Our dealers keep getting asked for something livelier than a four-wheel power chair, by people who sit steadily but can't walk far. I'd like us to make a self-balancing wheelchair: one seat on two wheels, you lean to go forward or back, and you steer with a joystick at the right hand. It also needs a hand-worked parking stand, so it stays up with the power off. Think 1,500 a year. Dealers should sell it for about €3,500, so parts and labour need to stay near €1,400.

It has to carry a 90 kg rider at 10 km/h, climb 8 degrees, get over a 10 mm door sill from a standstill and do 20 km on a charge, rain included. Keep to 700 W of motor in total and a 59 V nominal lithium pack, because the dealers' chargers and test gear are set up for that. No wider than 600 mm, and 43 kg at most, since two people lift it into a car. Seat top no higher than 650 mm. Many riders slide across from a bed or chair, from the side or the front, so when parked it must stand firm wherever they sit down on the seat. It mustn't drive while it's charging. Dealers should be able to fit it to a rider's legs and back, and change the battery, with hand tools. We'd like a handlebar version on the same base later, so leave room for one.

We have what most mobility makers have: welding, paint, lathes and machining centres, a sewing room, laser, press brake, saws and a tube bender. Outside we can call on forges, foundries, stampers, extruders, platers, an electronics assembler, and moulders for plastic, rubber and foam.

**Design reasoning**

**What the wheels must do**

Chair and rider weigh 43 + 90 = 133 kg, or 1,305 N. On 8 degrees the slope takes 182 N and the tyres about 26 N. On a wheel of 177.5 mm radius that is 208 × 0.1775 / 2 = 18.5 N m each. A 10 mm sill from standstill puts the weight 59 mm behind the edge: 1,305 × 0.059 / 2 = 38 N m each. At 10 km/h the wheels turn at 149 rpm. So each motor needs 20 N m rated and 50 N m peak.

**Direct drive, because balancing reverses the torque**

A geared motor would be lighter. But one degree of backlash lets the chair roll 3 mm at every reversal, and a balancing chair reverses all the time. I choose a direct-drive hub motor, bought as a kit. With the air gap at 96 mm radius, a 25 mm stack and 35 kPa of shear, it gives 2π × 0.096² × 0.025 × 35,000 = 51 N m.

It is wound for 2 N m/A. At full speed it makes 31 V, and 25 A through 0.76 ohm takes 19 V more. The sum, 50 V, is what a 59 V pack still gives when nearly empty. At 50 A it sags lower, so the torque left at full speed has to be worked out, and the controller must slow the chair before it runs short. Two 350 W motors use the whole 700 W.

The rim is die-cast A380 and holds the rotor directly. The covers are die-cast too, and carry a 6004 and a 6203 bearing, 24 mm either side of the tyre's middle. Lip seals and O-rings are there to keep rain out. Both wheels are alike.

**A fixed axle that carries the cable**

The axle is 20 mm 42CrMo4 with a 9 mm bore for the motor lead. It stands out 56 mm from the frame to the middle of the tyre. A hit of three times the static load gives 3 × 652 × 0.056 = 110 N m. At the clamping flat the section modulus is about 690 mm³, so the stress is about 160 MPa. Even doubled at the flat's round ends, that is under half the 750 MPa at which this steel yields when tempered. A steel clamp with four M6 screws bears on the flat and takes the motor's torque.

**One casting between the wheels**

A welded steel base would need no mould. It would need separate saddles, bosses and a heat sink, and it would warp between the two axles. I take a ribbed deck in A356, 20.5 mm deep, gravity cast. Both axle saddles are milled in one line, and the deck cools the transistors. The battery hangs below in a folded tray, which keeps the seat low.

**A stand for the price: two legs on one side**

A small castor at each end would hold the chair up, but would also let it roll away. Legs on both sides would be the firmest, at twice the legs, rods and brackets. The cost and mass targets decide for one front and one rear leg, both 138.5 mm right of the middle, though the check below shows that left ones are needed too. The feet stand 232 mm ahead of the axle and 208 mm behind it. The left lever turns a cross shaft, whose crank drives both legs through rods.

The feet hang 6 mm above the floor, about what the tyres sag under a rider, so the lever doesn't have to jack the chair up. Parked, the crank pins lie 5 degrees past dead centre against a rubber buffer. Load on a foot therefore pushes the crank further into its lock. A 150 N gas spring holds the lever at either end.

The most a front foot can take before the chair tips is about 1,100 N. At 127 mm from the leg's pivot that is 140 N m. The rod works at 63 mm, so it carries 2.2 kN, against rod ends rated at 10 kN.

The rod pushes the seat up and back: 1.94 kN at 161 mm and 1.04 kN at 191 mm from the uprights' bolts, about 510 N m. If the right foot took it all, its front M8 bolt would see 5 to 6 kN. The casting therefore has a sill in each side wall and a thick rib under each upright. Its stress has yet to be calculated.

**A seat frame without tooling**

At 1,500 a year, pressed or cast seat sides would have to repay their tools. Laser-cut and folded S355 needs none: 5 mm lower uprights and a welded 4 mm upper frame. Six M6 screws a side join them, and a spare row of holes raises the seat by 20 mm, with longer rods and gas spring. The backrest has three depths, 12 mm apart, set with thumb screws. The footplate has three heights, 25 mm apart.

**Getting on from the side or the front**

Each armrest swings back 95 degrees once its plunger is pulled. Disc springs at the pivot brake its fall. The cushion narrows at the rear to let the armrests pass. A parking lever that stood up when parked would pass the seat top about 60 mm behind the axle, in the way of a rider from the left. So it lies back along the seat when parked, and is pulled up to drive. Leaning on it presses the stand further into its lock, but can tip the empty chair while there is no left rear leg. With the chair's weight over the middle of the axle, it acts 119 mm inside the line from the left tyre to the rear foot, and the middle of the grip lies 162 mm outside that line. So 47 × 119 / 162 = 35 kg on the grip is enough. The lever passes 60 mm outside the left armrest's plunger, which leaves room for the fingers. The footplate folds up out of the way, and friction holds it there.

The joystick is a bought Hall unit. It stands on an aluminium pedestal on a steel shelf, so the stick's forces bypass the plastic pod.

**Skins**

Shells, fenders and wheel trims are injection-moulded ASA, which stands sunlight. One fender mould serves both sides. The lenses are die-cut polycarbonate, bonded in recesses. The front shell has a flat pad with a blank where a handlebar can stand.

**Power and leads**

The pack has 64 cells and 520 Wh. The charger stops early, which leaves a tenth of the pack for braking energy. The main board carries both motor bridges and sits under a box on a foam gasket. The charger's third pin bars driving, and so does voltage on the charge pins. Motor, battery and lamp leads come up through one foam-plugged slot in the deck. Joystick and seat leads end in M12 plugs, so the box stays shut when the seat is fitted. An inductive switch sees the crank only in its last 2.7 degrees, and the drive's supply stays on until then.

**Assembly and service**

Boards and fenders go on the frame first, then the finished wheels are clamped to it. Battery, shells, footplate and box follow, then the leg set, the welded seat frame with its shaft and lever, the rods, and last the upholstery, armrests and joystick.

To change the battery, take off the box, unplug the pack's leads, unpin the rear leg, draw back the rear shell, take out the holder behind the pack and slide the pack out.

**Check against the brief**

- 90 kg, 10 km/h, 8 degrees: to be tested. The slope takes 18.5 of 20 N m by calculation, but 19 at the estimated 47 kg and more with left legs, and the tyres' drag is a guess.
- 10 mm sill: met by calculation, at 40 of 50 N m with the chair at 47 kg. The iron may give nearer 45 N m at 25 A, to be tested. The limit from standstill is about 16 mm at 50 N m, or 13 mm at 45; higher kerbs need a way round, never a run-up.
- 20 km: to be tested. 468 usable Wh allow 23 Wh/km.
- Rain: to be tested. The power switch and horn button have no sealing rating, so sealed ones must replace them first.
- 700 W and 59 V: met, with 2 × 350 W and 16 × 3.7 = 59 V.
- 600 mm wide: met as drawn, at 598 mm over the wheels. The tolerances of wheels and bent lever must be added up; if they need more than the last 2 mm, these parts must move in. The lever's grip reaches 299 mm left of the middle, and the joystick, pushed fully right, about 296 mm right of it, no further than the wheels. At 306 and 305 mm they would make the chair 611 mm wide.
- 43 kg: missed. The pieces add up to an estimated 47 kg, at which the slope takes 19 N m. May backrest and cushion come off for the lift? The buyer must say. By their volumes they weigh about 4.5 kg, but left legs add at least 2, which leaves 47 − 4.5 + 2 = 44.5 kg before tyre shoes and a doubled drive, so the steel parts must be lightened too.
- Seat top: met, 570 mm, or 590 in the spare holes, of 650 allowed.
- Firm when parked: missed at the left corners, above all the front one. On the centre line a 90 kg rider can sit up to 222 mm ahead of the axle, but 100 mm to the left only 163 mm. Leaning on the parked lever's grip with about 35 kg tips the empty chair back to the left. Standing on the footplate tips the chair, so it must be folded first. An empty chair rocks about 1.5 degrees onto a foot. With the rider right over the axle the feet carry little and the wheels turn freely, so creeping is to be tested. This is the price of a one-sided stand. It needs left legs too, with a narrower footplate between, and the start button and sockets moved out from behind them. Front feet on both sides hold a 90 kg rider up to 232 × 133 / 90 = 343 mm ahead. That is past the whole seat, but short of the footplate's edge at 359 mm, which must move back. They leave only 2 × 138.5 − 55 = 222 mm for the rider's own feet, which has to be tried. The lever must also press a shoe on each tyre, but only once the stand's feet are down, because a braked wheel can't balance.
- No driving on charge: met. The dealers' own chargers may not bridge the third pin, so the main board also reads the charge pins, and more than 20 V on them bars driving. Without a charger, the pack's blocking diode keeps them dead.
- Getting on from the side or the front: the way is clear from both sides and the front. The parked lever's top is 518 mm up, 570 − 518 = 52 mm below the seat top. On the left the stand isn't firm enough yet, as said above.
- Fitting to the rider: hand tools shift the footplate by 50 mm, the seat by 20 and the backrest by 24. Whether that spans the dealers' riders isn't shown; their measurements must decide if more holes are needed.
- Battery change: met with hand tools, but it is a bench job, because the rear leg must come off, and with left legs both rear ones.
- Handlebar: the pad is there; the mounting is still to be designed.
- Cost: not costed yet against the €1,400, which must be done before release. The alike wheels, single fender mould and folded seat frame serve it.
- There is no friction brake and no second controller. If the drive fails, the chair falls over: forward until the footplate meets the ground at about 20 degrees, or backward, which is further. The drive must be doubled, from half-packs and tilt sensors to two windings a motor, so either half can stop it upright. Half the torque has to be tested on the slope, and is too little on the sill: there each half must briefly give 40 N m a wheel, not 25.
- Volume, 1,500 a year: the processes chosen suit it, but the hours for welding and assembly have to be worked out.

**Still able to topple**

None of the changes that the check still asks for is in the model that follows. The left legs, tyre shoes and doubled drive hold up its release; weight and cost must be worked out with them.

design.py (build123d, millimetres) builds the pieces and their assembly, and ends with product, the parts list, where each made piece names the folder of its shop programs. Its other words: bodies: what moves as one, the first standing still; joins: how the copies of a body hold; joints: a tree, each at 0 in the pose drawn; holds_by: the pair that keeps a setting, or hand, or load; stops: copies that meet at the end of a range; loops: pins that close a linkage; rolls: how it runs on the floor; cables: drawn only; order: each copy with the way it comes from, and how far; show: about six seconds of the product at work; along: threaded on before the wire is fixed; bends: pressed aside as the other moves; carries: the load of its use; yearly: how many are made in a year; spec: the ratings, loads, sizes and flows of such a product; drives: what moves each axis; balances: it walks, flies, swims or balances. Part 1 of 5:

FILE: design.py
"""Self-balancing two-wheel wheelchair with joystick steering and a hand-worked parking stand.
x points forward, y to the rider's left, z up; the origin is on the floor under the middle of the axle."""

import functools
import math
from bisect import bisect
from itertools import accumulate

from build123d import *


X, Y, Z = Vector(1, 0, 0), Vector(0, 1, 0), Vector(0, 0, 1)
SIDES = (-1, 1)  # right, left
PITCH = {3: 0.5, 4: 0.7, 5: 0.8, 6: 1, 8: 1.25}  # metric coarse threads
CLEAR = {3: 3.4, 4: 4.5, 5: 5.5, 6: 6.6, 8: 9}  # their clearance holes

# ---- Wheel. Its own z runs outward along the axle, from the middle of the tyre.
TYRE_D, TYRE_W, TRACK = 355, 64, 510
AXLE_Z = TYRE_D / 2
TREAD_PITCHES, TREAD_DEPTH, TYRE_WALL = 18, 2.5, 5
CROWN_R, CROWN_ANGLE, SHOULDER_R, SIDEWALL = 43, 23, 22, [(135, 20.3), (139.5, TYRE_W / 2, 15)]  # its section
BEAD_R, BEAD_HALF, WELL_R = 127, 20, 116.8  # ETRTO 254 bead seat, 40 between the flanges
RIM_R, RIM_HALF = 134, 24.5
DRUM_R, DRUM_HALF = 104, 16  # the rim's bore, which holds the rotor
VALVE_SEAT_R, VALVE_R, VALVE_D, VALVE_STEM, VALVE_END = 124, 114.5, 8.3, 7.7, -36  # bent car valve, thread 8V1
MAGNETS, MAGNET_R, MAGNET_T, MAGNET_W = 30, 97, 2.5, 17
ROTOR_FIT, ROTOR_STOP_R = 0.08, 103  # the rotor is pressed against a step
ROTOR_PIN_D, ROTOR_PIN_L, ROTOR_PIN_R = 4, 14, 101  # two pins carry its torque when the rim is hot
TEETH, AIR_GAP, STACK, STATOR_BORE_R, COIL_END = 27, 0.7, 25, 70, 5
COVER_R, COVER_T, COVER_END, SPIGOT_PLAY = 116, 3.5, 37.5, 0.08
SPIGOT_END, O_RING_CORD, GROOVE_DEEP, GROOVE_W = STACK / 2 + 0.1, 1.5, 1.15, 2  # the O-ring is squeezed by 23%
COVER_SCREWS, COVER_SCREW_R, TRIM_SCREW_R = 8, 110, 105
AXLE_D, AXLE_TIP_D, BEARING_W, BEARING_Z = 20, 17, 12, 18  # a 6004 on the frame's side, a 6203 outside
INNER, OUTER = (ROTOR_STOP_R, 42), (DRUM_R, 40)  # each cover's seat in the rim, and its bearing's outside
BEARING_FIT, STATOR_SEAT_R = 0.016, STATOR_BORE_R + 0.045  # both are press fits
SEAL_OD, SEAL_W = 30, 7  # lip seals 20 x 30 x 7 and 17 x 30 x 7
AXLE_END, AXLE_BORE, AXLE_MOUTH, AXLE_BORE_END = -98, 9, 13, -6
LEAD_D, LEAD_SEAL_D, LEAD_SEAL_L, LEAD_SEAL_END = 6, 11, 6, 7.5  # the seal is pushed along the lead into a counterbore
AXLE_COLLAR_D, CARRIER_SEAT_D, CARRIER_HUB = 24, 22, 16
KEY_W, KEY_L, KEY_Z, KEY_SUNK = 6, 18, 8, 3.5  # DIN 6885 A 6 x 6
CABLE_SLOT_Z, CABLE_SLOT_L, CABLE_SLOT_W, CABLE_OUT_Z = -9, 16, 7, -4.5
AXLE_FLAT, WAIST_Z, WAIST_R, CLAMP_W = 8.5, -75, 4, 32  # one flat, with round run-outs, takes the motor's torque
CLAMP_L, CLAMP_H, CLAMP_HOLES = 48, 30, [(x, y) for x in (-16, 16) for y in (-9, 9)]
DISH_Z, DISH_R, DISH_DOME_R, TRIM_R, TRIM_WALL, TRIM_TOP = 22, 121, 98.5, 113, 2, 44
TRIM_GATE, GATE_SUNK = 8, 0.6  # the width of the cover's gate, and the pocket under it
TRIM_SEAT_Z, BADGE_R, BADGE_SUNK, PETALS, WHEEL_TURN = 26.5, 21, 0.8, 5, 7
PETAL = [(25, 0, 12), (50, -23, 50), (91, -32, 3), (97, 0, 90), (91, 32, 3), (50, 23, 50)]

# ---- Chassis
DECK_Z, DECK_T, FRAME_PARTING = 205, 5, 198
SADDLE = 3  # both axles lie so deep in round seats, which are milled in one line
FRAME_UNDER = AXLE_Z + AXLE_D / 2 - SADDLE
FRAME_FRONT, FRAME_REAR, FRAME_HALF, FRAME_SEAT_Y = 112, 128, 200, 199
CAST_DRAFT, LEDGE, LEDGE_UNDER = 2, 29, 194
RIB_X, RIB_Y = 28, 105
SILL_W, SILL_HALF, SILL_END, FOOT_RIB_W = 18, 54, 104, 16  # a sill in each side wall and the rib under each upright carry the parking stand's moment; both taper away from the axle pad
CLAMP_Y, CLAMP_GAP = TRACK / 2 + WAIST_Z, 0.5  # the gap under the frame lets the clamp squeeze the axle
CLAMP_TOP = FRAME_UNDER - CLAMP_GAP
DECK_SLOT, BUNG_T, BUNG_OVER, BUNG_CORNER = (92, -25, 20, 80), 6, 1.5, 9  # cable way: x, y, length, width; a foam bung shuts it
SHELL_WALL, SHELL_DRAFT, SHELL_NOSE, SWEEP = 3, 0.6, 50, 0.14  # the faces sweep back from their middle
SHELL_SLOPE = math.tan(math.radians(SHELL_DRAFT))
SHUT_OFF = 3.5  # open edges that run along a mould's pull lean so far, since steel shuts on steel there
BELLY_Z, KEEL_Z, BUMPER, LENS_T, LENS_PLAY = 96, 88, 3, 1, 0.3
SHELL_SCREW_X, SHELL_SCREW_Y, BELLY_SCREW_X, BRACKET_SCREW_Y, BRACKET_SCREW_X = 10, 105, 95, 71, 131
LIMITER, LIMITER_HOLE = (6.4, 10, 3.5), 9.8  # steel sleeves take the M6 screws' clamp past the shells' plastic
LAMP_Y, LAMP_Z, LAMP_D, POD_LAMP_D, LAMP_STUD = 160, 121, 30, 22, 10
BUMPER_OUTLINE = [(-30, 119), (113, 133.5), (140, 80), (230, 80), (230, 178), (-30, 145)]
BEZEL = [(122, 132), (143, 98), (180, 100), (192, 146)]
BROW = [(92, 165), (190, 178.5), (180, 195)]
TAIL = [(0, 153), (88, 178), (0, 178)]
FRONT_STRIP = [(60, 111), (116, 117), (109, 129.5), (60, 124.5)]
REAR_STRIP = [(0, 105), (116, 117), (109, 129.5), (0, 118.5)]
BLANK = [(-35, 199, 2), (-35, 128, 34), (35, 128, 34), (35, 199, 2)]
BLANK_X = FRAME_FRONT + SHELL_NOSE + BUMPER + 0.5
TRAY_T, TRAY_Z, TRAY_SCREW_X, TRAY_END, TONGUE_H = 2, 100.2, 50, 108, 22
BATTERY, BATTERY_PLAY, PAD, PAD_CORNER = (150, 170, 76), 0.5, (20, 150, 9), 3  # the frame's ribs squeeze the pads by 30%
BOX_X0, BOX_X1, BOX_Y0, BOX_Y1, BOX_H, BOX_WALL, BOX_DRAFT, BOX_TAB, BOX_FLANGE = -138, 116, -85, 35, 53, 2.5, 2, 3, 3.5
GASKET_T, GASKET_SQUEEZED, KERB_H, KERB_W, KERB_PLAY = 3, 2, 4, 5.3, 0.7  # the box stands on foam, round a kerb
BOX_Z = DECK_Z + GASKET_SQUEEZED
HUMP_X1, HUMP_Y1, HUMP_KNEE, HUMP_TIERS = -29, -25, (-95, -58), [(0, 64), (3, 75)]  # how far each tier stands back, and its height
BOX_SCREWS_X = (BOX_X0 - 11, BOX_X1 + 11)
PORT_Z, PORTS_X, PORT_D = 230, (90, 55, 20), 16.5  # charge socket, start button, service socket: GX16 holes
LEAD_PORT_Z, LEAD_PORTS_X, SEAT_PLUG_DIP = 236, (-95, -30), 30  # M12 sockets for the joystick's and the seat's leads
PORT_GASKET, PORT_GASKET_SQUEEZED = (16, 20, 1), 0.8  # a rubber washer under the flange of each
SOUND_AT, MEMBRANE = (-84, 228), (26, 19, 0.3)  # for the buzzer, behind the left upright, under a watertight membrane
SOUND_HOLES = [(SOUND_AT[0] + x, SOUND_AT[1] + z) for x in (-7, 0, 7) for z in (-3.5, 3.5)]
BOARD_Z, BOARD_T, BOARD_INSET = 210, 1.6, 5
MAIN_BOARD, MAIN_AT, TILT_BOARD, TILT_AT = (176, 90), (-16, -33), (28, 44), (-119, -33)
MAIN_HOLES = [(x * (MAIN_BOARD[0] / 2 - BOARD_INSET), y * (MAIN_BOARD[1] / 2 - BOARD_INSET)) for x in (-1, 0, 1) for y in SIDES]
TILT_HOLES = [(0, y * (TILT_BOARD[1] / 2 - BOARD_INSET)) for y in SIDES]
GAP_PAD, GAP_PAD_AT = (30, 72, 6), (26, -33)  # under the transistors, squeezed by 17%
PLUGS = {"battery": (68, 0), "right motor": (68, -23.5), "left motor": (68, 23.5), "right Halls": (82, -25), "left Halls": (82, 25), "right lamps": (82, -10), "left lamps": (82, 10), "pack": (82, 0),
         "charger": (-10, 40), "start": (-19, 40), "service": (-32, 40), "joystick": (-79, -19), "seat": (-36, -19), "tilt": (-83, 0)}  # on the main board
TILT_PLUG = (8, 0)
FENDER_R, FENDER_CENTRE_Z, FENDER_W, FENDER_WALL = 232, 146, 62, 2.5
FENDER_SCREW_X, FENDER_SCREW_Z = 47, 194
FENDER_TIE_X, FENDER_TIE_Z = 20, 268  # the rear one of two holes ties it to the upright
FENDER_RIBS, FENDER_RIB_T, FENDER_RIB_H = (-36, -22, -9, 9, 22, 36), 1.5, 13  # they fan out on the wheel's side

# ---- Uprights and seat frame
LEAN = 6  # the uprights lean forward
UPRIGHT_Y, LOWER_T, UPPER_T, FLANGE_END_Y = 186, 5, 4, 159
LEAN_Z, LOWER_REAR, UPPER_REAR, UPRIGHT_FRONT = 360, -114, -108.8, 8  # edges at that height
LOWER_TOP, UPPER_BOTTOM, FOOT_END_Y = 353, 287, 150
FOOT_BOLTS_X, FOOT_BOLT_Y = (-98, -69, -40), 166
BOLT_COLUMNS = (-86, -50, -14)  # the rear column stands clear of the bend
BOLT_ROWS, SPARE_ROW = (343, 323), 303  # the spare row raises the seat by 20, with longer rods and gas spring
SEAT_Z, SEAT_T, RAIL_Z, SEAT_X0, SEAT_X1 = 497, 4, 463, -90, 212
SEAT_UNDER = SEAT_Z - SEAT_T
TUBE_X, TUBE, TUBE_WALL = -71, 30, 2
TUBE_PLATE = (43, 45, 4)  # it covers the stop dowel's slot, and gives the tube's weld a whole face
SWITCH_AT, SWITCH_CUT = (155, 478), (19.4, 13)  # cut-out of a 21 x 15 rocker switch
SWITCH_POCKET, SWITCH_PANEL = (28, 18, 3), 2  # the rail is thinned from inside, so that the switch snaps in
RIB_T, RIB_H, RIB_GAP = 6, 16, 5  # two ribs carry the parking stand's thrust to the side plates
CHANNEL_T, CHANNEL_HALF, CHANNEL_X0, CHANNEL_X1, CHANNEL_Z, CHANNEL_H = 4, 55, -178, -45, 486.5, 27
THUMB_X, DEPTH_STEP = (-152, -106), 12  # three settings of seat depth
POST_T, POST_W, POST_R, POST_END_X, POST_TOP = 6, 100, 25, -88, 128
BACK_LEAN, BACK_X, BACK_Z = 9, -278, 608
BACK_T, BACK_H, BACK_HALF, BACK_BEND_R, WING, WING_ANGLE = 4, 195, 103, 5, 76, 48
BACK_SCREWS = [(-34, 48), (34, 48), (0, 108)]
BACK_PAD_V, BACK_PAD_H, BACK_PAD_T, WING_PAD = 112, 218, 28, 79
CUSHION_PEAK_X = 50
CLOTH, CUSHION_TOP, CUSHION_CROWN, CUSHION_EDGE, SEAT_BOARD_T, SEAT_BOARD_INSET = 1, 570, 2400, 18, 9, 14
CUSHION = [(-178, 178, 55), (5, 178, 120), (105, 203, 160), (232, 186, 45)]  # the left half of its plan
STRAP_W, STRAP_T, FRONT_STRAP_Y, REAR_STRAP_Y, FRONT_BAR = 48, 1.5, 96, 122, 35
MAT, MAT_X, MAT_HOLE, MAT_HOLE_D = (120, 200, 1), -90, (-36, -80), 12  # the presence mat, under the sit bones, and where its plug drops through
SEAM_Z, SEAM_X, SEAM_W, SEAM_DEEP, ZIP_Y = 548, 65, 2, 0.4, 70
JOINT, JOINT_AT = (22, 28, 10), (-29, 446)  # the seat's three leads join here
CLIP, CLIP_HOLE, UPRIGHT_CLIP, RAIL_CLIP = (14, 14, 7), 5.2, (-70, 329), (78, 472)

# ---- Armrests. Their own origin is on the pivot, in the chair's middle plane.
PIVOT_X, PIVOT_Z, ARM_SWING, ARM_OVER = -73, 468, 95, 1  # the stop lies a degree past upright, so that the lock pin always drops in
STUD_D, STUD_COLLAR_D, STUD_COLLAR, STUD_JOURNAL, STUD_THREAD, STUD_M = 14, 30, 1, 6.9, 17, 10
PIVOT_WASHER = (10.5, 25, 4)  # DIN 7349
PIVOT_SPRING, PIVOT_SPRINGS = (14.2, 28, 0.8, 1.8), 2  # nested disc springs brake the arm's fall; the washer seats on the journal's end, which sets them
LOCK_X, LOCK_PIN, LOCK_HOLE, LOCK_TRAVEL = 70, 6, 6.5, 5
DOWEL_D, DOWEL_L, DOWEL_R, DOWEL_ANGLE, DOWEL_FIT = 8, 10, 21, -31, 0.04
CORE_T, CORE_Y, JOG_Z, JOG_X0, JOG_X1, JOG_ANGLE = 5, 187, 18, -31, 62, 70
ARM_Y, ARM_T, ARM_EDGE, ARM_SKIN, ARM_TILT, ARM_FOOT, KNEE_R, KNEE_L = 231, 16, 5, 3, 4, 49.5, 16, 24
ARM_OUTLINE = [(-37, ARM_FOOT), (68, ARM_FOOT), (47, 197, 22), (145, 205, 36), (140, 282, 36), (-70, 267, 38)]
HAND_SLOT, LEG_SLOT = ((37, 237), 166, 31), [(-13, 77, 8), (22, 77, 8), (7, 176, 8), (-29, 176, 8)]
REST_AT, REST_L, REST_W, REST_T, REST_R = (33, 281), 144, 28, 15, 12.5
BRACKET_HOLES = (0, 29)
DOUBLER_T, DOUBLER = 3, [(6, 57), (130, 57), (122, 240), (-17, 232)]  # so much of the core is doubled, under the foam

# ---- Joystick. Its frame starts at the bracket's rear screw; the pod's own origin is on the stick, between base and cover.
JOY_X, JOY_Y, JOY_Z, JOY_TILT, JOY_SWING = 7, -222, 682, 2, 20  # pushed fully right, the grip stays within the wheels' width
JOY_T, SHELF_T, POD_U, POD_W = 8, 4, 137, 30
POD_X0, POD_X1, POD_HALF, POD_DEEP, POD_HIGH, POD_WALL = -59, 65, 28, 35, 31, 2.5
POD_SCREWS_X, POD_SCREW_Y, POD_LAMP_Z, GAUGE_X, GAUGE_D = (-29, 26), 3, -14, 46, 26
GIMBAL, GIMBAL_H, GIMBAL_SCREW, STICK_Z, STICK_D, STICK_BORE, STICK_L, TRUNNION_D, TRUNNION_L = 40, 30, 16, 20, 12, 6, 78, 8, 32
PEDESTAL, PEDESTAL_SCREW_X, POD_SPRUE_X = (35, 20), 11, 42  # the joystick stands on the steel shelf, and the pod only covers it
GRIP_WALL, GRIP_ROOT, GRIP_SEAT_Y, GRIP_GATE = 2.5, 1, 8, (-33, 30.8)
GRIP_ROWS = [(z, x0, x1, -half, half, 2.4, 0) for z, x0, x1, half in [
    (33, -16, 21, 15), (53, -14, 22, 15), (64, -13, 20, 15), (78, -11, 25, 15), (90, -9, 25, 16), (103, -6, 34, 16), (113, -4, 38, 16), (125, -3, 47, 17),
    (138, -8, 57, 19), (150, -5, 65, 20), (165, 2, 73, 19), (176, 8, 76, 17), (186, 16, 69, 14)]]
GRIP_TOP, GRIP_ARCH, GRIP_CROWN = (76, 174.5), 140, 27
THUMB_AT, THUMB_R, CAP_DIMPLE = (6, 150), 8.5, (52, -20)
GRIP_SCREWS = [(0, 61), (10, 92), (30, 146)]  # the first also pins the stick
GRIP_BORES = (13.5, 13.5, 17)  # each boss is cored down to the wall
HORN_AT, HORN_ANGLE, HORN_D, HORN_WALL = (50.5, 131.5), -37, 12, 4

# ---- Parking stand
SHAFT_X, SHAFT_Z, SHAFT_D, SHAFT_FLATS, LEVER_SWING = 52, 451, 20, 14, 65
LEG_Y, CRANK_T = -138.5, 5
CRANK_IN, CRANK_OUT = LEG_Y + CRANK_T / 2, LEG_Y - CRANK_T / 2
BLOCK_L, BLOCK_T, BLOCK_UNDER, BLOCK_SCREW_X = 60, 25, 21, 20
BUSH_OD, BUSH_L, BUSH_FLANGE_D, BUSH_FLANGE, BUSH_PLAY = 23, 11.5, 30, 1.5, 0.15  # short plastic bushes bear the welded seat's warp
BLOCK_Y = -CRANK_IN - 0.5 - BUSH_FLANGE - BLOCK_T / 2
FLANGE_D, FLANGE_SCREW_R, SHAFT_FLANGE_T, LEVER_FLANGE_T = 52, 18, 8, 6
SHAFT_START, SHAFT_END = CRANK_OUT + 0.2, -CRANK_IN + SHAFT_FLANGE_T - 3
LEVER_D, LEVER_WALL, LEVER_R, LEVER_GRIP = 20, 2, 45, 108
LEVER_START = -CRANK_IN + SHAFT_FLANGE_T + 2
LEVER_PATH = [Vector(0, LEVER_START, 0), Vector(0, 280, 0), Vector(-270, 280, 48)]  # parked, it lies below the seat top, and within the wheels' width
BUFFER_D, BUFFER_H, BUFFER_X, BUFFER_Y, TAB_Z, STOP_POST, LIFT_BUFFER_X = 25, 20, 51, -118, -22, 20, -10
SENSOR_AT, SENSOR_GAP = (BUFFER_X, 17.5), 1  # in the stop post
FLAG_X, FLAG_Z = 60, (10, 20)  # a finger of the crank reaches the sensor's middle 2.7 degrees from parked, well inside the lock
LEG_D, LEG_WALL, LEG_R, LEG_Z, LEG_TAIL, LUG_Z = 20, 3, 50, 237, 13, 28
FRONT_PIVOT_X, FRONT_REACH, FRONT_LUG_X = 105, 127, 57
REAR_PIVOT_X, REAR_REACH, REAR_LUG_X = 25, 233, 83
LUG_PINS = [(FRONT_PIVOT_X + FRONT_LUG_X, LEG_Z + LUG_Z), (REAR_PIVOT_X - REAR_LUG_X, LEG_Z + LUG_Z)]
THROWS, OVER_CENTRE = (68, 69), 5  # parked, both crank pins lie so many degrees past dead centre
THROW_ANGLES = [math.atan2(x - SHAFT_X, SHAFT_Z - z) + math.radians(OVER_CENTRE) for x, z in LUG_PINS]
FRONT_PIN, REAR_PIN = [(r * math.sin(a), -r * math.cos(a)) for r, a in zip(THROWS, THROW_ANGLES)]
GAS_FOOT, GAS_SPACER, GAS_SHIM = (62, 238), 3.5, 1  # the spring's head shares the front rod's bolt, and passes its own centre at half swing
LEG_BUSH_OD, LEG_BUSH_L, LEG_PIN = 13, 31.6, 10
STAND_T, STAND_W, STAND_H, STAND_X0, STAND_X1 = 4, 40, 47, 8, 122
STAND_BOLTS_X, STAND_BOLT_Y = (47, 82), -5  # off the middle, so that a driver passes the gas spring
FOOT_H, FOOT_D, FOOT_FLOOR, FOOT_WASHER_T = 80, 55, 30, 2
FOOT_LIFT = 6  # the tyres sag so far under a rider at 3 bar, so the lever needn't jack the chair up
ROD_L, ROD_D, ROD_THREAD, ROD_END_H, ROD_END_B, WASHER_T = 100, 10, 23, 36, 12, 1.6
ROD_Y = CRANK_OUT - WASHER_T - ROD_END_B / 2

# ---- Footplate. Its own origin is on the hinge.
HINGE_X, HINGE_Z, PLATE_RISE, PLATE_T, PLATE_DROP = 196, 134, 8, 4, 33
PLATE_Y0, PLATE_Y1, PLATE_FRONT, PLATE_SLOTS, PLATE_SLOT_PITCH = -107, 147, 160, 4, 54
HANGER_T, HANGER_X, CHEEK_Y, HANGER_Y1, CHEEK_FRONT, CHEEK_TOP, CHEEK_R, CHEEK_PITCH = 5, 160.5, 44, 90, 207, 195, 8, 25
HINGE_ARM_T, HINGE_ARM_HALF, NOTCH_X = 5, 12, 20
HINGE_PIN, HINGE_PIN_L, HINGE_BORE, DISC_SPRING, DISC_SQUEEZED = 8, 12, 8.1, (8.2, 16, 0.6, 1.05), 0.8  # the lock nuts set the springs to 330 N
HINGE_RIB_L, HINGE_RIB_H = 48, 10  # the hinge arms reach under the tread
PLATE_LUG_Y = CHEEK_Y + HANGER_T + WASHER_T


# ================================================================ drawing aids
def sin(degrees):
    return math.sin(math.radians(degrees))


def cos(degrees):
    return math.cos(math.radians(degrees))


def tan(degrees):
    return math.tan(math.radians(degrees))


def ring(radius, count, start=0):
    return [(radius * cos(start + k * 360 / count), radius * sin(start + k * 360 / count)) for k in range(count)]


def polar(solids, count, start=0):
    """A circular pattern of the solids about z."""
    return [solid.rotate(Axis.Z, start + k * 360 / count, transform=True) for solid in solids for k in range(count)]


def anticlockwise(corners):
    area = sum(a[0] * b[1] - b[0] * a[1] for a, b in zip(corners, corners[1:] + corners[:1]))
    return corners if area > 0 else corners[::-1]


def inset(corners, by):
    """The corners (x, y) or (x, y, radius) of the outline that runs so far inside this one."""
    corners, out = anticlockwise(list(corners)), []
    for before, c, after in zip(corners[-1:] + corners, corners, corners[1:] + corners[:1]):
        a, b = (Vector(c[:2]) - Vector(before[:2])).normalized(), (Vector(after[:2]) - Vector(c[:2])).normalized()
        p = Vector(c[:2]) + Z.cross(a + b) * (by / (1 + a.dot(b)))
        out.append((p.X, p.Y, *[max(r - math.copysign(1, a.cross(b).Z) * by, 0.5) for r in c[2:]]))
    return out


def outline(*corners):
    """A sketch through the corners (x, y) or (x, y, radius)."""
    corners = anticlockwise(list(corners))
    with BuildSketch() as sketch:
        Polygon(*[c[:2] for c in corners], align=None)
        for c in corners:
            if len(c) > 2:
                fillet(sketch.vertices().sort_by_distance((c[0], c[1], 0))[0], c[2])
    return sketch.sketch


def oblong(x0, x1, y0, y1, *radius):
    return [(x0, y0, *radius), (x1, y0, *radius), (x1, y1, *radius), (x0, y1, *radius)]


def both_ways(half):
    """An outline that is symmetric about its first axis, from one half."""
    return [*half, *[(c[0], -c[1], *c[2:]) for c in half[::-1] if c[1]]]


def slot(at, length, width, angle=0):
    with BuildSketch() as sketch, Locations(at):
        SlotOverall(length, width, rotation=angle)
    return sketch.sketch


def level(z):
    return Plane.XY.offset(z)


def side(y):
    """The plane at y whose sketches read (x, z); it faces -y."""
    return Plane.XZ.offset(-y)


def prism(plane, corners, amount, taper=0):
    with BuildPart() as part:
        extrude(plane * outline(*corners), amount, taper=taper)
    return part.part


def turned(*profile):
    """The solid that the profile (radius, z) sweeps about z."""
    with BuildPart() as part:
        revolve(Plane.XZ * outline(*profile), Axis.Z)
    return part.part


def rod(at, way, d, length, taper=0):
    plane = Plane(at, z_dir=way)
    return Solid.make_cone(d / 2, d / 2 - length * tan(taper), length, plane) if taper else Solid.make_cylinder(d / 2, length, plane)


def pointing(at, way):
    """The place of a part whose own z points that way."""
    return Plane(at, z_dir=way).location


def bend(panel, a, b, t, angle, radius=None):
    """Bends sheet of thickness t on from the edge a to b of a panel that lies to the left of it; a positive angle folds toward the panel's z.
    Gives the next panel's plane: its origin is at b, x runs back toward a, and y away from the bend."""
    radius = radius or t
    start, end, up = panel.from_local_coords(b), panel.from_local_coords(a), panel.z_dir
    along = (end - start).normalized()
    centre = start + up * (t + radius if angle > 0 else -radius)
    revolve(Face(Wire.make_polygon([start, end, end + up * t, start + up * t])), Axis(centre, along if angle > 0 else -along), abs(angle))
    turn = Axis((0, 0, 0), along)
    return Plane(centre + (start - centre).rotate(turn, angle), along, up.rotate(turn, angle))


def plain(at, along, d, depth, **more):
    return dict(at=tuple(Vector(at)), along=tuple(Vector(along)), d=d, depth=depth, **more)


def tapped(at, along, size, thread):
    """A blind tapped hole."""
    return plain(at, along, round(size - PITCH[size] + 0.01, 1), thread + 2.5 * PITCH[size] + 0.3 * size, tap=size, tap_depth=thread)


def tapped_through(at, along, size, wall):
    return tapped(at, along, size, wall + 2.5 * PITCH[size])


def sunk(at, along, size, wall):
    """A clearance hole with the countersink of ISO 10642."""
    return plain(at, along, CLEAR[size], wall + 3, countersink=2.24 * size)


def reamed(at, along, d, wall):
    return plain(at, along, round(d - 0.3, 1) if d < 13 else math.ceil(2 * d - 1.1) / 2, wall + 0.3 * d + 2, ream=d)


def drilled(holes):
    """What the drills, taps, reamers and countersinks of these holes take away."""
    tools = []
    for hole in holes:
        r, depth = hole.get("ream", hole["d"]) / 2, hole["depth"]
        mouth = [(0, 0), (r, 0)]
        if "tap" in hole:
            mouth = [(0, 0), (hole["tap"] / 2, 0), (hole["tap"] / 2, hole["tap_depth"]), (r, hole["tap_depth"])]
        if "countersink" in hole:
            mouth = [(0, 0), (hole["countersink"] / 2, 0), (r, hole["countersink"] / 2 - r)]
        tools.append(pointing(hole["at"], hole["along"]) * turned(*mouth, (r, depth - r * tan(31)), (0, depth)))
    return tools


def creases(solid, least, hollow=False):
    """The outward edges, or the hollow ones, at which two faces turn by more than so many degrees."""
    faces, found = {}, ShapeList()
    for face in solid.faces():
        for edge in face.edges():
            faces.setdefault(edge, []).append(face)
    for edge, pair in faces.items():
        a, b = pair[0].normal_at(edge @ 0.5), pair[-1].normal_at(edge @ 0.5)
        if a.get_angle(b) > least and solid.is_inside(edge @ 0.5 + (a - b).normalized() * 0.1) == hollow:
            found.append(edge)
    return found


def mirrored(right):
    with BuildPart() as part:
        add(right.mirror(Plane.XZ))
    return part.part


def section(x, y0, y1, z0, z1, n, mid, slope, side):
    """The upper half, or the lower one if side is negative, of the outline across X at x: y0 to y1 wide at height mid, z0 to z1 high; n is 2 for an ellipse, more for a fuller shape. Both halves lean in by slope."""
    y, half, edges = (y0 + y1) / 2, (y1 - y0) / 2, []
    for high in (z1 - mid, z0 - mid):
        lean = min(slope * abs(high), 0.6 * half)
        turns = [k * math.pi / 400 for k in range(401)]
        rise = [abs(math.sin(t)) ** (2 / n) if 0 < k < 400 else 0 for k, t in enumerate(turns)]
        fine = [Vector(x, y + (half - lean * r) * math.copysign(abs(math.cos(t)) ** (2 / n), math.cos(t)), mid + high * r) for t, r in zip(turns, rise)]
        run = [0, *accumulate((b - a).length for a, b in zip(fine, fine[1:]))]
        spots = [(bisect(run, s := run[-1] * k / 12) - 1, s) for k in range(1, 12)]
        points = [fine[0], *(fine[i] + (fine[i + 1] - fine[i]) * ((s - run[i]) / (run[i + 1] - run[i])) for i, s in spots), fine[-1]]
        ways = [Vector(0, -lean, way * high).normalized() * (run[-1] / 12) for way in (1, -1)]
        edges.append(Edge.make_spline(points, ways, parameters=list(range(13)), scale=False))
    return Wire([edges[side < 0], Edge.make_line((x, y0, mid), (x, y1, mid))])


def even(rows, count=20):
    """Rows at even steps, on curves that pass through the given ones and never overshoot them."""
    steps = [math.hypot(b[0] - a[0], max(abs(v - u) for u, v in zip(a[1:5], b[1:5]))) for a, b in zip(rows, rows[1:])]
    rates = [[(v - u) / h for u, v in zip(a, b)] for a, b, h in zip(rows, rows[1:], steps)]
    slopes = [rates[0], *([2 * p * q / (p + q) if p * q > 0 else 0 for p, q in zip(a, b)] for a, b in zip(rates, rates[1:])), rates[-1]]
    out = []
    for i in range(count):
        s, k = i * sum(steps) / (count - 1), 0
        while k < len(steps) - 1 and s > steps[k]:
            s, k = s - steps[k], k + 1
        t, h = s / steps[k], steps[k]
        out.append([(1 + 2 * t) * (1 - t) ** 2 * a + t * (1 - t) ** 2 * h * p + t * t * (3 - 2 * t) * b + t * t * (t - 1) * h * q for a, b, p, q in zip(rows[k], rows[k + 1], slopes[k], slopes[k + 1])])
    return out


def half_body(rows, wall, side, at, draft=2):
    """Half of a smooth solid along X through rows (x, y0, y1, z0, z1, n, mid). With a wall, the room inside it, which reaches 1 past the middle."""
    def slope(k, i):
        a, b = rows[max(k - 1, 0)], rows[min(k + 1, len(rows) - 1)]
        return (b[i] - a[i]) / (b[0] - a[0])
    inner = [(r[0], *(r[i] + wall * math.hypot(1, slope(k, i)) * (1 if i % 2 else -1) for i in range(1, 5)), r[5], r[6] - side * bool(wall)) for k, r in enumerate(rows)]
    return Solid.make_loft([at * section(*r, tan(draft), side) for r in even(inner)])


# ================================================================ wheel and hub motor
def tyre_section(less):
    """The tyre's section, or that of the room so far inside it."""
    apex = AXLE_Z + CROWN_R / cos(CROWN_ANGLE) - CROWN_R
    half = [(BEAD_R - less, SIDEWALL[0][1]), *SIDEWALL, (apex - TYRE_W / 2 * tan(CROWN_ANGLE), TYRE_W / 2, SHOULDER_R), (apex, 0, CROWN_R)]
    return Plane.XZ * outline(*inset(both_ways(half), less))


def make_tyre():
    flames = [((-27, 2), (-2, 7), (24, 18), 1.2), ((-22, 11), (-10, 13), (1, 18.5), 1.2),  # three points and the width of each groove: the crown's chevrons,
              ((20, 22.5), (25, 28), (26, 37), 5), ((-17, 23), (-3, 24.5), (9, 28.5), 1.2)]  # and the shoulder's blocks
    with BuildPart() as carcass:
        revolve(tyre_section(TREAD_DEPTH), Axis.Z)
    under, grooves = Rot(0, 0, 180) * carcass.part, []
    for hand, shift in ((1, 0), (-1, 14)):
        for *points, width in flames:
            with BuildPart() as groove:
                with BuildSketch(Plane.YZ.offset(148)):
                    SlotArc(Edge.make_three_point_arc(*[(u + shift, hand * v) for u, v in points]), width)
                extrude(amount=35)
            grooves.append(groove.part - under)
    with BuildPart() as tyre:
        revolve(tyre_section(0), Axis.Z)
        revolve(tyre_section(TYRE_WALL), Axis.Z, mode=Mode.SUBTRACT)
        add(polar(grooves, TREAD_PITCHES, 7.5), mode=Mode.SUBTRACT)
    return tyre.part


VALVE_SEAT = [(-26, WELL_R - 5), (26, WELL_R - 5), (10, VALVE_SEAT_R), (-10, VALVE_SEAT_R)]  # a flat in the well, for the valve's foot
VALVE_WINDOW = oblong(-7, 7, VALVE_R - 5.5, VALVE_SEAT_R - 3, 3)  # under it the stem turns toward the frame


def valve_seat(grow):
    return prism(level(-RIM_HALF), inset(VALVE_SEAT, -grow), 2 * RIM_HALF)


def make_inner_tube():
    half = [(WELL_R + 0.4, 5), (BEAD_R + 0.5, 10.5), (RIM_R + 3, 15), (144, 24.5), (152, 26.8), (161.5, 24.5), (169.5, 14.5), (172.3, 0)]
    foot, tip = Vector(0, VALVE_SEAT_R + 1, 0), Vector(0, VALVE_R, VALVE_END)
    with BuildPart() as tube:
        add(turned(*both_ways(half)) - valve_seat(0.4))
        add(turned(*inset(both_ways(half), 1)) - valve_seat(1.4), mode=Mode.SUBTRACT)
        add([bent_bar([foot, Vector(0, VALVE_R, 0), tip + Z], 5, 6), rod(foot, -Y, VALVE_STEM, 4.5), rod(tip, Z, VALVE_STEM, 12)])
    return tube.part


RIM_SCREWS = ring(COVER_SCREW_R, COVER_SCREWS, 180 / COVER_SCREWS)
RIM_HOLES = [tapped((x, y, s * DRUM_HALF), (0, 0, -s), 4, 10) | {"depth": DRUM_HALF + 2} for s in SIDES for x, y in RIM_SCREWS]
WELL_HOLES = [plain((0, VALVE_SEAT_R, 0), -Y, VALVE_D, 7), *[plain((s * WELL_R, 0, 0), -s * X, ROTOR_PIN_D, WELL_R - ROTOR_PIN_R) for s in SIDES]]
ROTOR_PINS = [pointing((s * ROTOR_PIN_R, 0, 0), s * X) for s in SIDES]


def rim_casting(stock=0.0):
    """A drum for the rotor inside the tyre bed, with stock in its bore and on its faces; the screw holes are cored."""
    face, bore, stop, step = DRUM_HALF + stock, DRUM_R - stock, ROTOR_STOP_R - stock, stock - STACK / 2
    inside = [(stop, -face), (stop - 0.1, step), (bore - 0.6, step), (bore, face)] if stock else [(stop + 0.5, -face), (stop, 0.5 - face), (stop, step), (bore, step), (bore, face - 0.5), (bore + 0.5, face)]
    half = [(108 - (face - 2.5) * tan(CAST_DRAFT), face), (108, 2.5, 1.5), (114, 2.5, 1.5), (114.3, 8.5, 2), (122.5, 13.5, 2), (123, RIM_HALF, 1.5), (RIM_R, RIM_HALF, 1.5), (RIM_R, BEAD_HALF + 0.6), (BEAD_R, BEAD_HALF, 0.6),
            (BEAD_R, 11, 2), (WELL_R, 6, 2)]
    with BuildPart() as rim:
        revolve(Plane.XZ * outline(*inside, *both_ways(half)), Axis.Z)
        add([rod((x, y, s), s * Z, 10, face - 1, 1.5) for s in SIDES for x, y in RIM_SCREWS])
        add([rod((x, y, s), s * Z, 9, 4, 1.5) for s in SIDES for x, y in ring(COVER_SCREW_R + 1, 2)])  # round the rotor's pins
        add(valve_seat(0) & turned(*both_ways([(WELL_R - 1, 6.5), (BEAD_R, 11.5)])))
        add([prism(Plane((0, 0, 0), s * X, s * Z), VALVE_WINDOW, RIM_HALF, -1.5) for s in SIDES], mode=Mode.SUBTRACT)
        if stock:
            add([rod((x, y, 0), s * Z, 2.6, face, -1) for s in SIDES for x, y in RIM_SCREWS], mode=Mode.SUBTRACT)
    return rim.part


def make_rim():
    with BuildPart() as rim:
        add(rim_casting())
        add(drilled(RIM_HOLES + WELL_HOLES), mode=Mode.SUBTRACT)
    return rim.part


def make_rotor():
    out = DRUM_R + ROTOR_FIT / 2
    with BuildPart() as rotor:
        revolve(Plane.XZ * outline(*both_ways([(MAGNET_R + MAGNET_T, STACK / 2), (out - 0.3, STACK / 2), (out, STACK / 2 - 1)])), Axis.Z)  # back iron
        add(polar([prism(level(-STACK / 2), oblong(MAGNET_R, MAGNET_R + MAGNET_T + 0.5, -MAGNET_W / 2, MAGNET_W / 2), STACK)], MAGNETS))
        add([at * rod((0, 0, 0), Z, ROTOR_PIN_D, ROTOR_PIN_L) for at in ROTOR_PINS], mode=Mode.SUBTRACT)
    return rotor.part


def make_stator_stack():
    gullet = both_ways([(77, 4.4), (93, 6.3), (94.3, 1.3), (100, 1.3)])
    with BuildPart() as stack:
        with BuildSketch():
            Circle(MAGNET_R - AIR_GAP)
            Circle(STATOR_BORE_R, mode=Mode.SUBTRACT)
            with PolarLocations(0, TEETH, 180 / TEETH):
                add(outline(*gullet), mode=Mode.SUBTRACT)
        extrude(amount=STACK / 2, both=True)
    return stack.part


def make_stator_winding():
    half = STACK / 2
    with BuildPart() as coil:
        extrude(Plane.YZ.offset(78) * outline(*oblong(-8.7, 8.7, -half - COIL_END, half + COIL_END, 4.5)), 14)
        extrude(Plane.YZ.offset(78) * outline(*oblong(-4.7, 4.7, -half, half)), 14, mode=Mode.SUBTRACT)
    with BuildPart() as winding:
        add(polar([coil.part], TEETH))
        revolve(Plane.XZ * outline(*oblong(75, 79, -half - COIL_END + 0.5, -half - 0.5)), Axis.Z)  # phase links and Hall leads
    return winding.part


CARRIER_WEB, CARRIER_LIP, CARRIER_WINDOWS, CARRIER_WINDOW_R = (4, 7.5), 5, 5, 43
KEYWAY_TO = CARRIER_SEAT_D / 2 - KEY_SUNK + KEY_W + 0.3


def lead_notch():
    """The leads pass the carrier's lip here."""
    return prism(level(1 - STACK / 2), oblong(-STATOR_BORE_R - 5, 6 - STATOR_BORE_R, -5, 5), -CARRIER_LIP - 2, -5)


def carrier_casting(stock=0.0):
    """With stock on the seat for the stator and in the bore."""
    half, (low, high), r, bore = STACK / 2, CARRIER_WEB, STATOR_SEAT_R, CARRIER_SEAT_D / 2
    draft = 0.5 * bool(stock)
    seat = [(r + stock + draft, -half), (r + stock, half)] if stock else [(r, -half), (r, half - 0.5), (r - 0.5, half)]
    hole = [(bore - stock, CARRIER_HUB), (bore - stock - draft, low), (bore - stock, 0)] if stock else [(bore + 0.5, CARRIER_HUB), (bore, CARRIER_HUB - 0.5), (bore, 0)]
    with BuildPart() as carrier:
        revolve(Plane.XZ * outline((r - 2.5, -half - CARRIER_LIP), (r + 2.3, -half - CARRIER_LIP), (r + 2.5, -half), *seat, (r - 3.3, half), (r - 3.7, high, 1.5), (17.5, high, 1.5),
                                   (17, CARRIER_HUB), *hole, (17, 0), (17.3, low, 1.5), (r - 3.7, low, 1.5)), Axis.Z)
        add(polar([prism(level(high - 1), oblong(15.5, r - 2, -1.6, 1.6), 5.5, 3)], CARRIER_WINDOWS, 90))  # ribs
        add([rod((x, y, high), -Z, 30, high - low, 4) for x, y in ring(CARRIER_WINDOW_R, CARRIER_WINDOWS, 90 + 180 / CARRIER_WINDOWS)], mode=Mode.SUBTRACT)
        add(lead_notch(), mode=Mode.SUBTRACT)
    return carrier.part


def make_stator_carrier():
    with BuildPart() as carrier:
        add(carrier_casting())
        extrude(outline(*oblong(0, KEYWAY_TO, -KEY_W / 2, KEY_W / 2)), CARRIER_HUB, mode=Mode.SUBTRACT)
    return carrier.part


AXLE_FIT = 0.04  # the carrier's seat is so much over its bore
AXLE_PROFILE = [(AXLE_D / 2 - 1, AXLE_END), (AXLE_D / 2, AXLE_END + 2), (AXLE_D / 2, -BEARING_Z), (AXLE_COLLAR_D / 2, -BEARING_Z), (AXLE_COLLAR_D / 2, 0),
                ((CARRIER_SEAT_D + AXLE_FIT) / 2, 0), ((CARRIER_SEAT_D + AXLE_FIT) / 2, BEARING_Z - 0.5), (CARRIER_SEAT_D / 2 - 0.5, BEARING_Z), (AXLE_TIP_D / 2, BEARING_Z),
                (AXLE_TIP_D / 2, COVER_END - 1), (AXLE_TIP_D / 2 - 0.5, COVER_END)]
WAIST_HALF, LEAD_SEAL_DRILLED = CLAMP_W / 2 + 0.1 + WAIST_R, LEAD_SEAL_END + LEAD_SEAL_D / 2 * tan(31)


def make_axle():
    mouth = (0, 0, AXLE_END)
    with BuildPart() as axle:
        revolve(Plane.XZ * outline((0, AXLE_END), *AXLE_PROFILE, (0, COVER_END)), Axis.Z)
        add(drilled([plain(mouth, Z, AXLE_BORE, AXLE_BORE_END - AXLE_END), plain(mouth, Z, LEAD_SEAL_D, LEAD_SEAL_DRILLED, countersink=AXLE_MOUTH)]), mode=Mode.SUBTRACT)
        extrude(Plane.YZ * outline(*oblong(-AXLE_D, -AXLE_FLAT, WAIST_Z - WAIST_HALF, WAIST_Z + WAIST_HALF, WAIST_R)), AXLE_D, both=True, mode=Mode.SUBTRACT)  # the clamp sits in this waist
        extrude(side(0) * slot((0, CABLE_SLOT_Z), CABLE_SLOT_L, CABLE_SLOT_W, 90), -AXLE_COLLAR_D, mode=Mode.SUBTRACT)  # the cable leaves the bore
        extrude(side(KEY_SUNK - CARRIER_SEAT_D / 2) * slot((0, KEY_Z), KEY_L, KEY_W, 90), KEY_W, mode=Mode.SUBTRACT)
    return axle.part


def make_key():
    with BuildPart() as key:
        extrude(side(KEY_SUNK - CARRIER_SEAT_D / 2) * slot((0, KEY_Z), KEY_L, KEY_W, 90), KEY_W)
    return key.part


BEARING_END = BEARING_Z + BEARING_W
TRIM_BOSS_D, TRIM_BOSS_Z = 7.5, DISH_Z + TRIM_WALL - 0.2  # the bosses stand in the dish, and their holes are blind
TRIM_HOLES = [tapped((x, y, TRIM_BOSS_Z), -Z, 3, 4.2) for x, y in ring(TRIM_SCREW_R, COVER_SCREWS)]
COVER_HOLES = [plain((x, y, DRUM_HALF + COVER_T), -Z, CLEAR[4], COVER_T + 2) for x, y in RIM_SCREWS]


def cover_casting(kind, stock=0.0):
    """With stock on the joint face, the spigot and both bores."""
    bore, bearing = kind
    spigot, hub = bore - SPIGOT_PLAY, bearing / 2 + 4
    face, top, seat, seal, draft = DRUM_HALF - stock, DRUM_HALF + COVER_T, (bearing - BEARING_FIT) / 2 - stock, SEAL_OD / 2 - stock, 0.4 * bool(stock)
    mouth = [(seat, BEARING_Z)] if stock else [(seat, BEARING_Z + 0.5), (seat + 0.5, BEARING_Z)]
    groove = [(spigot + stock + draft / 2, face)] if stock else [(spigot, face - GROOVE_W), (bore - GROOVE_DEEP, face - GROOVE_W), (bore - GROOVE_DEEP, face)]
    with BuildPart() as cover:
        revolve(Plane.XZ * outline((bore - 3, SPIGOT_END), (spigot + stock, SPIGOT_END), *groove, (COVER_R, face), (COVER_R - 0.2, top),
                                   (103, top, 5), (94, 21.7, 12), (84, 26.5, 12), (hub + 0.4, 30.5, 1.2), (hub + 0.2, 33.5, 1.2), (19, 33.8, 1), (18.7, COVER_END), (seal - draft, COVER_END),
                                   (seal, BEARING_END - stock), (seat - draft, BEARING_END - stock), *mouth, (hub, BEARING_Z), (hub + 0.5, 27.5, 2), (83, 23.5, 9), (93, 18.7, 12), (bore - 3.4, 17.2, 1)), Axis.Z)
        if kind == OUTER:
            for x, y in ring(TRIM_SCREW_R, COVER_SCREWS):
                add([rod((x, y, top - 0.5), Z, 10, DISH_Z - top + 0.5, 5), rod((x, y, DISH_Z), Z, TRIM_BOSS_D - 0.5, TRIM_BOSS_Z - DISH_Z, 5)])
        else:  # a notch for the valve
            extrude(level(face) * slot((0, -VALVE_R - 3), 16, 10, 90), top - face + 1, taper=-3, mode=Mode.SUBTRACT)
    return cover.part


def make_inner_motor_cover():
    with BuildPart() as cover:
        add(cover_casting(INNER))
        add(drilled(COVER_HOLES), mode=Mode.SUBTRACT)
    return cover.part


def make_outer_motor_cover():
    with BuildPart() as cover:
        add(cover_casting(OUTER))
        add(drilled(COVER_HOLES + TRIM_HOLES), mode=Mode.SUBTRACT)
    return cover.part


@functools.cache
def dome(less, foot):
    """The wheel cover's crown inside a flat ring, lowered by less, on a skirt that starts at the height foot."""
    return turned((0, foot), (TRIM_R - less, foot), (TRIM_R - less - 0.4, 28 - less), (101.5, 29 - less, 4), (91, 35.5 - less, 25), (36, TRIM_TOP - less, 100), (0, TRIM_TOP - less))


def petals(grow):
    with BuildPart() as part:
        add(polar([prism(level(DISH_Z - 1), inset(PETAL, -grow), 30)], PETALS, 180 / PETALS))
    return part.part


def wheel_cover_skin():
    with BuildPart() as skin:
        add(dome(0, DISH_Z + TRIM_WALL))
        add([rod((x, y, TRIM_SEAT_Z), Z, 8, 10, -2) for x, y in ring(TRIM_SCREW_R, COVER_SCREWS)], mode=Mode.SUBTRACT)
        add(rod((0, 0, TRIM_TOP - BADGE_SUNK), Z, 2 * BADGE_R + 0.4, 2), mode=Mode.SUBTRACT)
    return skin.part


def make_wheel_cover():
    foot = DISH_Z + TRIM_WALL
    room = dome(TRIM_WALL, foot - 1) - [rod((x, y, foot), Z, 11, 10, -2) for x, y in ring(TRIM_SCREW_R, COVER_SCREWS)]
    with BuildPart() as cover:
        add(wheel_cover_skin())
        add(room, mode=Mode.SUBTRACT)
        add(petals(0.25), mode=Mode.SUBTRACT)  # five windows
        add([rod((x, y, foot), Z, CLEAR[3], 5) for x, y in ring(TRIM_SCREW_R, COVER_SCREWS)], mode=Mode.SUBTRACT)
    return cover.part


def wheel_dish_skin(less=0.0):
    """The dish lies under the cover; its petals rise through the windows, and its edge shows as a ring."""
    foot = DISH_Z - bool(less)
    with BuildPart() as skin:
        add(dome(TRIM_WALL + 0.15 + less, foot))
        add(dome(less, foot) & petals(-less))
        add(rod((0, 0, foot), Z, 2 * (DISH_DOME_R - less), 30, 1.5), mode=Mode.INTERSECT)
        if not less:
            add(rod((0, 0, DISH_Z), Z, 2 * DISH_R, TRIM_WALL, 10))
            add(turned((TRIM_R + 3.5, DISH_Z + 1), (DISH_R - 0.5, DISH_Z + 1), (DISH_R - 1.2, DISH_Z + 3, 1), (TRIM_R + 4.5, DISH_Z + 3, 1)))  # a bead round the ring
            add(prism(level(DISH_Z + TRIM_WALL - GATE_SUNK), oblong(TRIM_R - TRIM_WALL - 1, TRIM_R + 0.5, -TRIM_GATE / 2 - 1, TRIM_GATE / 2 + 1, 1), 1, -5), mode=Mode.SUBTRACT)  # takes the cover's gate mark
    return skin.part


def make_wheel_dish():
    with BuildPart() as dish:
        add(wheel_dish_skin())
        add(wheel_dish_skin(TRIM_WALL), mode=Mode.SUBTRACT)
        rings = dish.edges().filter_by(GeomType.CIRCLE).filter_by(lambda e: e.is_closed and DISH_DOME_R - 2 * TRIM_WALL < e.radius < DISH_DOME_R).sort_by(Axis.Z)
        fillet(rings[0], 1.5 * TRIM_WALL)  # the dome's skirt is rounded into ring and crown, under the cover
        fillet([rings[1], rings[2]], TRIM_WALL / 2)
        add([rod((x, y, DISH_Z), Z, TRIM_BOSS_D, 5) for x, y in ring(TRIM_SCREW_R, COVER_SCREWS)], mode=Mode.SUBTRACT)
    return dish.part


def make_hub_cap():
    with BuildPart() as cap:
        with BuildSketch():
            Circle(BADGE_R)
        extrude(amount=LENS_T)
    return cap.part


CLAMP_BORES = [plain((x, y, 0), -Z, CLEAR[6], CLAMP_H + 4) for x, y in CLAMP_HOLES]
CLAMP_SLOT_W, CLAMP_SLOT_H = AXLE_D + 0.4, CLAMP_TOP - AXLE_Z + AXLE_FLAT


def make_axle_clamp():
    with BuildPart() as clamp:
        Box(CLAMP_L, CLAMP_W, CLAMP_H, align=(Align.CENTER, Align.CENTER, Align.MAX))
        Box(CLAMP_SLOT_W, CLAMP_W, CLAMP_SLOT_H, align=(Align.CENTER, Align.CENTER, Align.MAX), mode=Mode.SUBTRACT)
        add(drilled(CLAMP_BORES), mode=Mode.SUBTRACT)
    return clamp.part


# ================================================================ chassis
def top_of_shell(x):
    """The shells' top and belly close in toward their noses by their draft."""
    return DECK_Z - (abs(x) - (FRAME_FRONT if x > 0 else FRAME_REAR)) * SHELL_SLOPE


def belly(x):
    return BELLY_Z + abs(x) * SHELL_SLOPE


UPRIGHT_BOLTS = [(x, s * FOOT_BOLT_Y) for s in SIDES for x in FOOT_BOLTS_X]

STAND_BOLTS = [(x, LEG_Y + STAND_BOLT_Y) for x in STAND_BOLTS_X]
TRAY_SCREWS = [(x * TRAY_SCREW_X, y * RIB_Y) for x in SIDES for y in SIDES]
BOARD_SCREWS = [(MAIN_AT[0] + x, MAIN_AT[1] + y) for x, y in MAIN_HOLES] + [(TILT_AT[0] + x, TILT_AT[1] + y) for x, y in TILT_HOLES]
SHELL_SCREWS = [(x, s * SHELL_SCREW_Y) for x in (FRAME_FRONT + SHELL_SCREW_X, -FRAME_REAR - SHELL_SCREW_X) for s in SIDES]
CLAMP_SCREWS = [(x, s * CLAMP_Y + y) for s in SIDES for x, y in CLAMP_HOLES]
FENDER_SCREWS = [(x * FENDER_SCREW_X, s * FRAME_SEAT_Y, FENDER_SCREW_Z) for s in SIDES for x in SIDES]
LEDGE_T = DECK_Z - SHELL_WALL - LEDGE_UNDER
BOX_PLAN = oblong(BOX_X0, BOX_X1, BOX_Y0, BOX_Y1, 12)
CLAMP_TAPS = [tapped((x, y, FRAME_UNDER), Z, 6, 16) | {"depth": 19.5} for x, y in CLAMP_SCREWS]
FENDER_TAPS = [tapped(p, (0, -math.copysign(1, p[1]), 0), 5, 9.5) for p in FENDER_SCREWS]
FRAME_HOLES = [*[tapped_through((x, y, FRAME_UNDER), Z, 8, DECK_Z - FRAME_UNDER) for x, y in UPRIGHT_BOLTS + STAND_BOLTS], *CLAMP_TAPS,
               *[tapped_through((BRACKET_SCREW_X, s * BRACKET_SCREW_Y, LEDGE_UNDER), Z, 6, LEDGE_T) for s in SIDES],
               *[tapped((x, y, FRAME_UNDER), Z, 5, 11) for x, y in TRAY_SCREWS],
               *[tapped_through((x, y, LEDGE_UNDER), Z, 5, LEDGE_T) for x, y in SHELL_SCREWS], *[tapped_through((x, 0, LEDGE_UNDER), Z, 5, BOX_Z - LEDGE_UNDER) for x in BOX_SCREWS_X],
               *[tapped_through((x, y, DECK_Z - DECK_T), Z, 3, BOARD_Z - DECK_Z + DECK_T) for x, y in BOARD_SCREWS]]


def tongue(way):
    """Here the deck reaches out through a shell, so that the box's gasket lies on metal all round"""
    root, end = (FRAME_FRONT - 3, BOX_X1) if way > 0 else (FRAME_REAR - 3, -BOX_X0)
    rim, nose = end + BOX_FLANGE + 1.5, abs(BOX_SCREWS_X[way > 0]) + 8
    return [(way * x, *rest) for x, *rest in [(root, BOX_Y0 - 10), (rim, BOX_Y0 - 2, 5), (rim, -16, 5), (nose, -7, 5), (nose, 7, 5), (rim, 16, 5), (rim, BOX_Y1 + 2, 5), (root, BOX_Y1 + 10)]]


def frame_casting(stock=0.0):
    """A ribbed deck with a ledge at each end for the shells, and stock on the axle pads"""
    plan, inner, under = oblong(-FRAME_REAR, FRAME_FRONT, -FRAME_HALF, FRAME_HALF, 8), DECK_Z - DECK_T, FRAME_UNDER
    down = Plane((0, 0, inner + 1), X, -Z)
    with BuildPart() as frame:
        extrude(level(FRAME_PARTING) * outline(*plan), DECK_Z - FRAME_PARTING, taper=CAST_DRAFT)
        extrude(Plane((0, 0, FRAME_PARTING), X, -Z) * outline(*plan), FRAME_PARTING - under, taper=CAST_DRAFT)
        for way, end in ((1, FRAME_FRONT), (-1, FRAME_REAR)):
            ledge = both_ways([(way * (end - 3), 152), (way * (end + 18), 148, 6), (way * (end + LEDGE), 82, 20)])
            above = prism(side(200), [(way * (end - 10), DECK_Z), *[(way * x, top_of_shell(way * x) - SHELL_WALL) for x in (end - 10, end + 40)], (way * (end + 40), DECK_Z)], 400)
            add(prism(level(FRAME_PARTING), ledge, 6, CAST_DRAFT) - above)
            add(prism(Plane((0, 0, FRAME_PARTING), X, -Z), ledge, FRAME_PARTING - LEDGE_UNDER, CAST_DRAFT))
            add(prism(level(inner + 1), tongue(way), DECK_T - 1, CAST_DRAFT))
        pocket = prism(level(under), inset(plan, 5), inner - under, CAST_DRAFT)
        add(pocket.fillet(2.5, pocket.faces().sort_by(Axis.Z)[-1].edges()), mode=Mode.SUBTRACT)
        deep = inner + 1 - under
        sill = both_ways([(FRAME_HALF - 2, SILL_END), (FRAME_HALF - 4, SILL_END), (FRAME_HALF - SILL_W, SILL_HALF)])
        foot_rib = both_ways([(-RIB_X, FOOT_RIB_W / 2), (-FRAME_REAR + 3, 2.8)])
        for s in SIDES:
            extrude(down * outline(*oblong(s * RIB_X - 2.8, s * RIB_X + 2.8, -FRAME_HALF + 3, FRAME_HALF - 3)), deep, taper=CAST_DRAFT)
            extrude(down * outline(*oblong(-FRAME_REAR + 3, FRAME_FRONT - 3, s * RIB_Y - 2.8, s * RIB_Y + 2.8)), deep, taper=CAST_DRAFT)
            extrude(down * outline(*[(x, s * FOOT_BOLT_Y + y) for x, y in foot_rib]), deep, taper=CAST_DRAFT)
            extrude(down * outline(*[(x, s * y) for y, x in sill]), deep, taper=CAST_DRAFT)  # it takes the fender's screws too
            extrude(down * outline(*oblong(-32, 32, s * 160, s * (FRAME_HALF - 2), 4)), deep + stock, taper=CAST_DRAFT)  # axle pad
        add([rod((x, y, inner + 1), -Z, 18, deep, CAST_DRAFT) for x, y in UPRIGHT_BOLTS + STAND_BOLTS])
        add([rod((x, y, inner + 1), -Z, 13, deep, CAST_DRAFT) for x, y in TRAY_SCREWS])
        add([rod((x, y, DECK_Z), Z, 8, BOARD_Z - DECK_Z, 5) for x, y in BOARD_SCREWS])
        add([rod((x, 0, DECK_Z), Z, 12, GASKET_SQUEEZED, 5) for x in BOX_SCREWS_X])  # the box's tabs stop on these
        kerb = BOX_WALL + KERB_PLAY
        add(prism(level(DECK_Z), inset(BOX_PLAN, kerb), KERB_H, 5) - prism(level(DECK_Z), inset(BOX_PLAN, kerb + KERB_W), KERB_H, -5))
        x, y, length, width = DECK_SLOT
        extrude(Plane((x, y, DECK_Z), X, -Z) * outline(*oblong(-length / 2, length / 2, -width / 2, width / 2, 8)), DECK_T, taper=4, mode=Mode.SUBTRACT)
    return frame.part


def make_frame():
    with BuildPart() as frame:
        add(frame_casting())
        for s in SIDES:  # both sides are milled flat for the fenders
            extrude(level(FRAME_UNDER) * outline(*oblong(-150, 150, s * FRAME_SEAT_Y, s * 210)), 30, mode=Mode.SUBTRACT)
            add(rod((0, s * (TRACK / 2 + AXLE_END), AXLE_Z), s * Y, AXLE_D, 50), mode=Mode.SUBTRACT)  # the axle's saddle
        add(drilled(FRAME_HOLES + FENDER_TAPS), mode=Mode.SUBTRACT)
    return frame.part


def on_face(nose, corners, proud):
    """Corners (y, z) on the left half of a shell's swept face, or so far proud of it."""
    return Wire.make_polygon([(nose - SWEEP * y + proud, y, z) for y, z in corners])
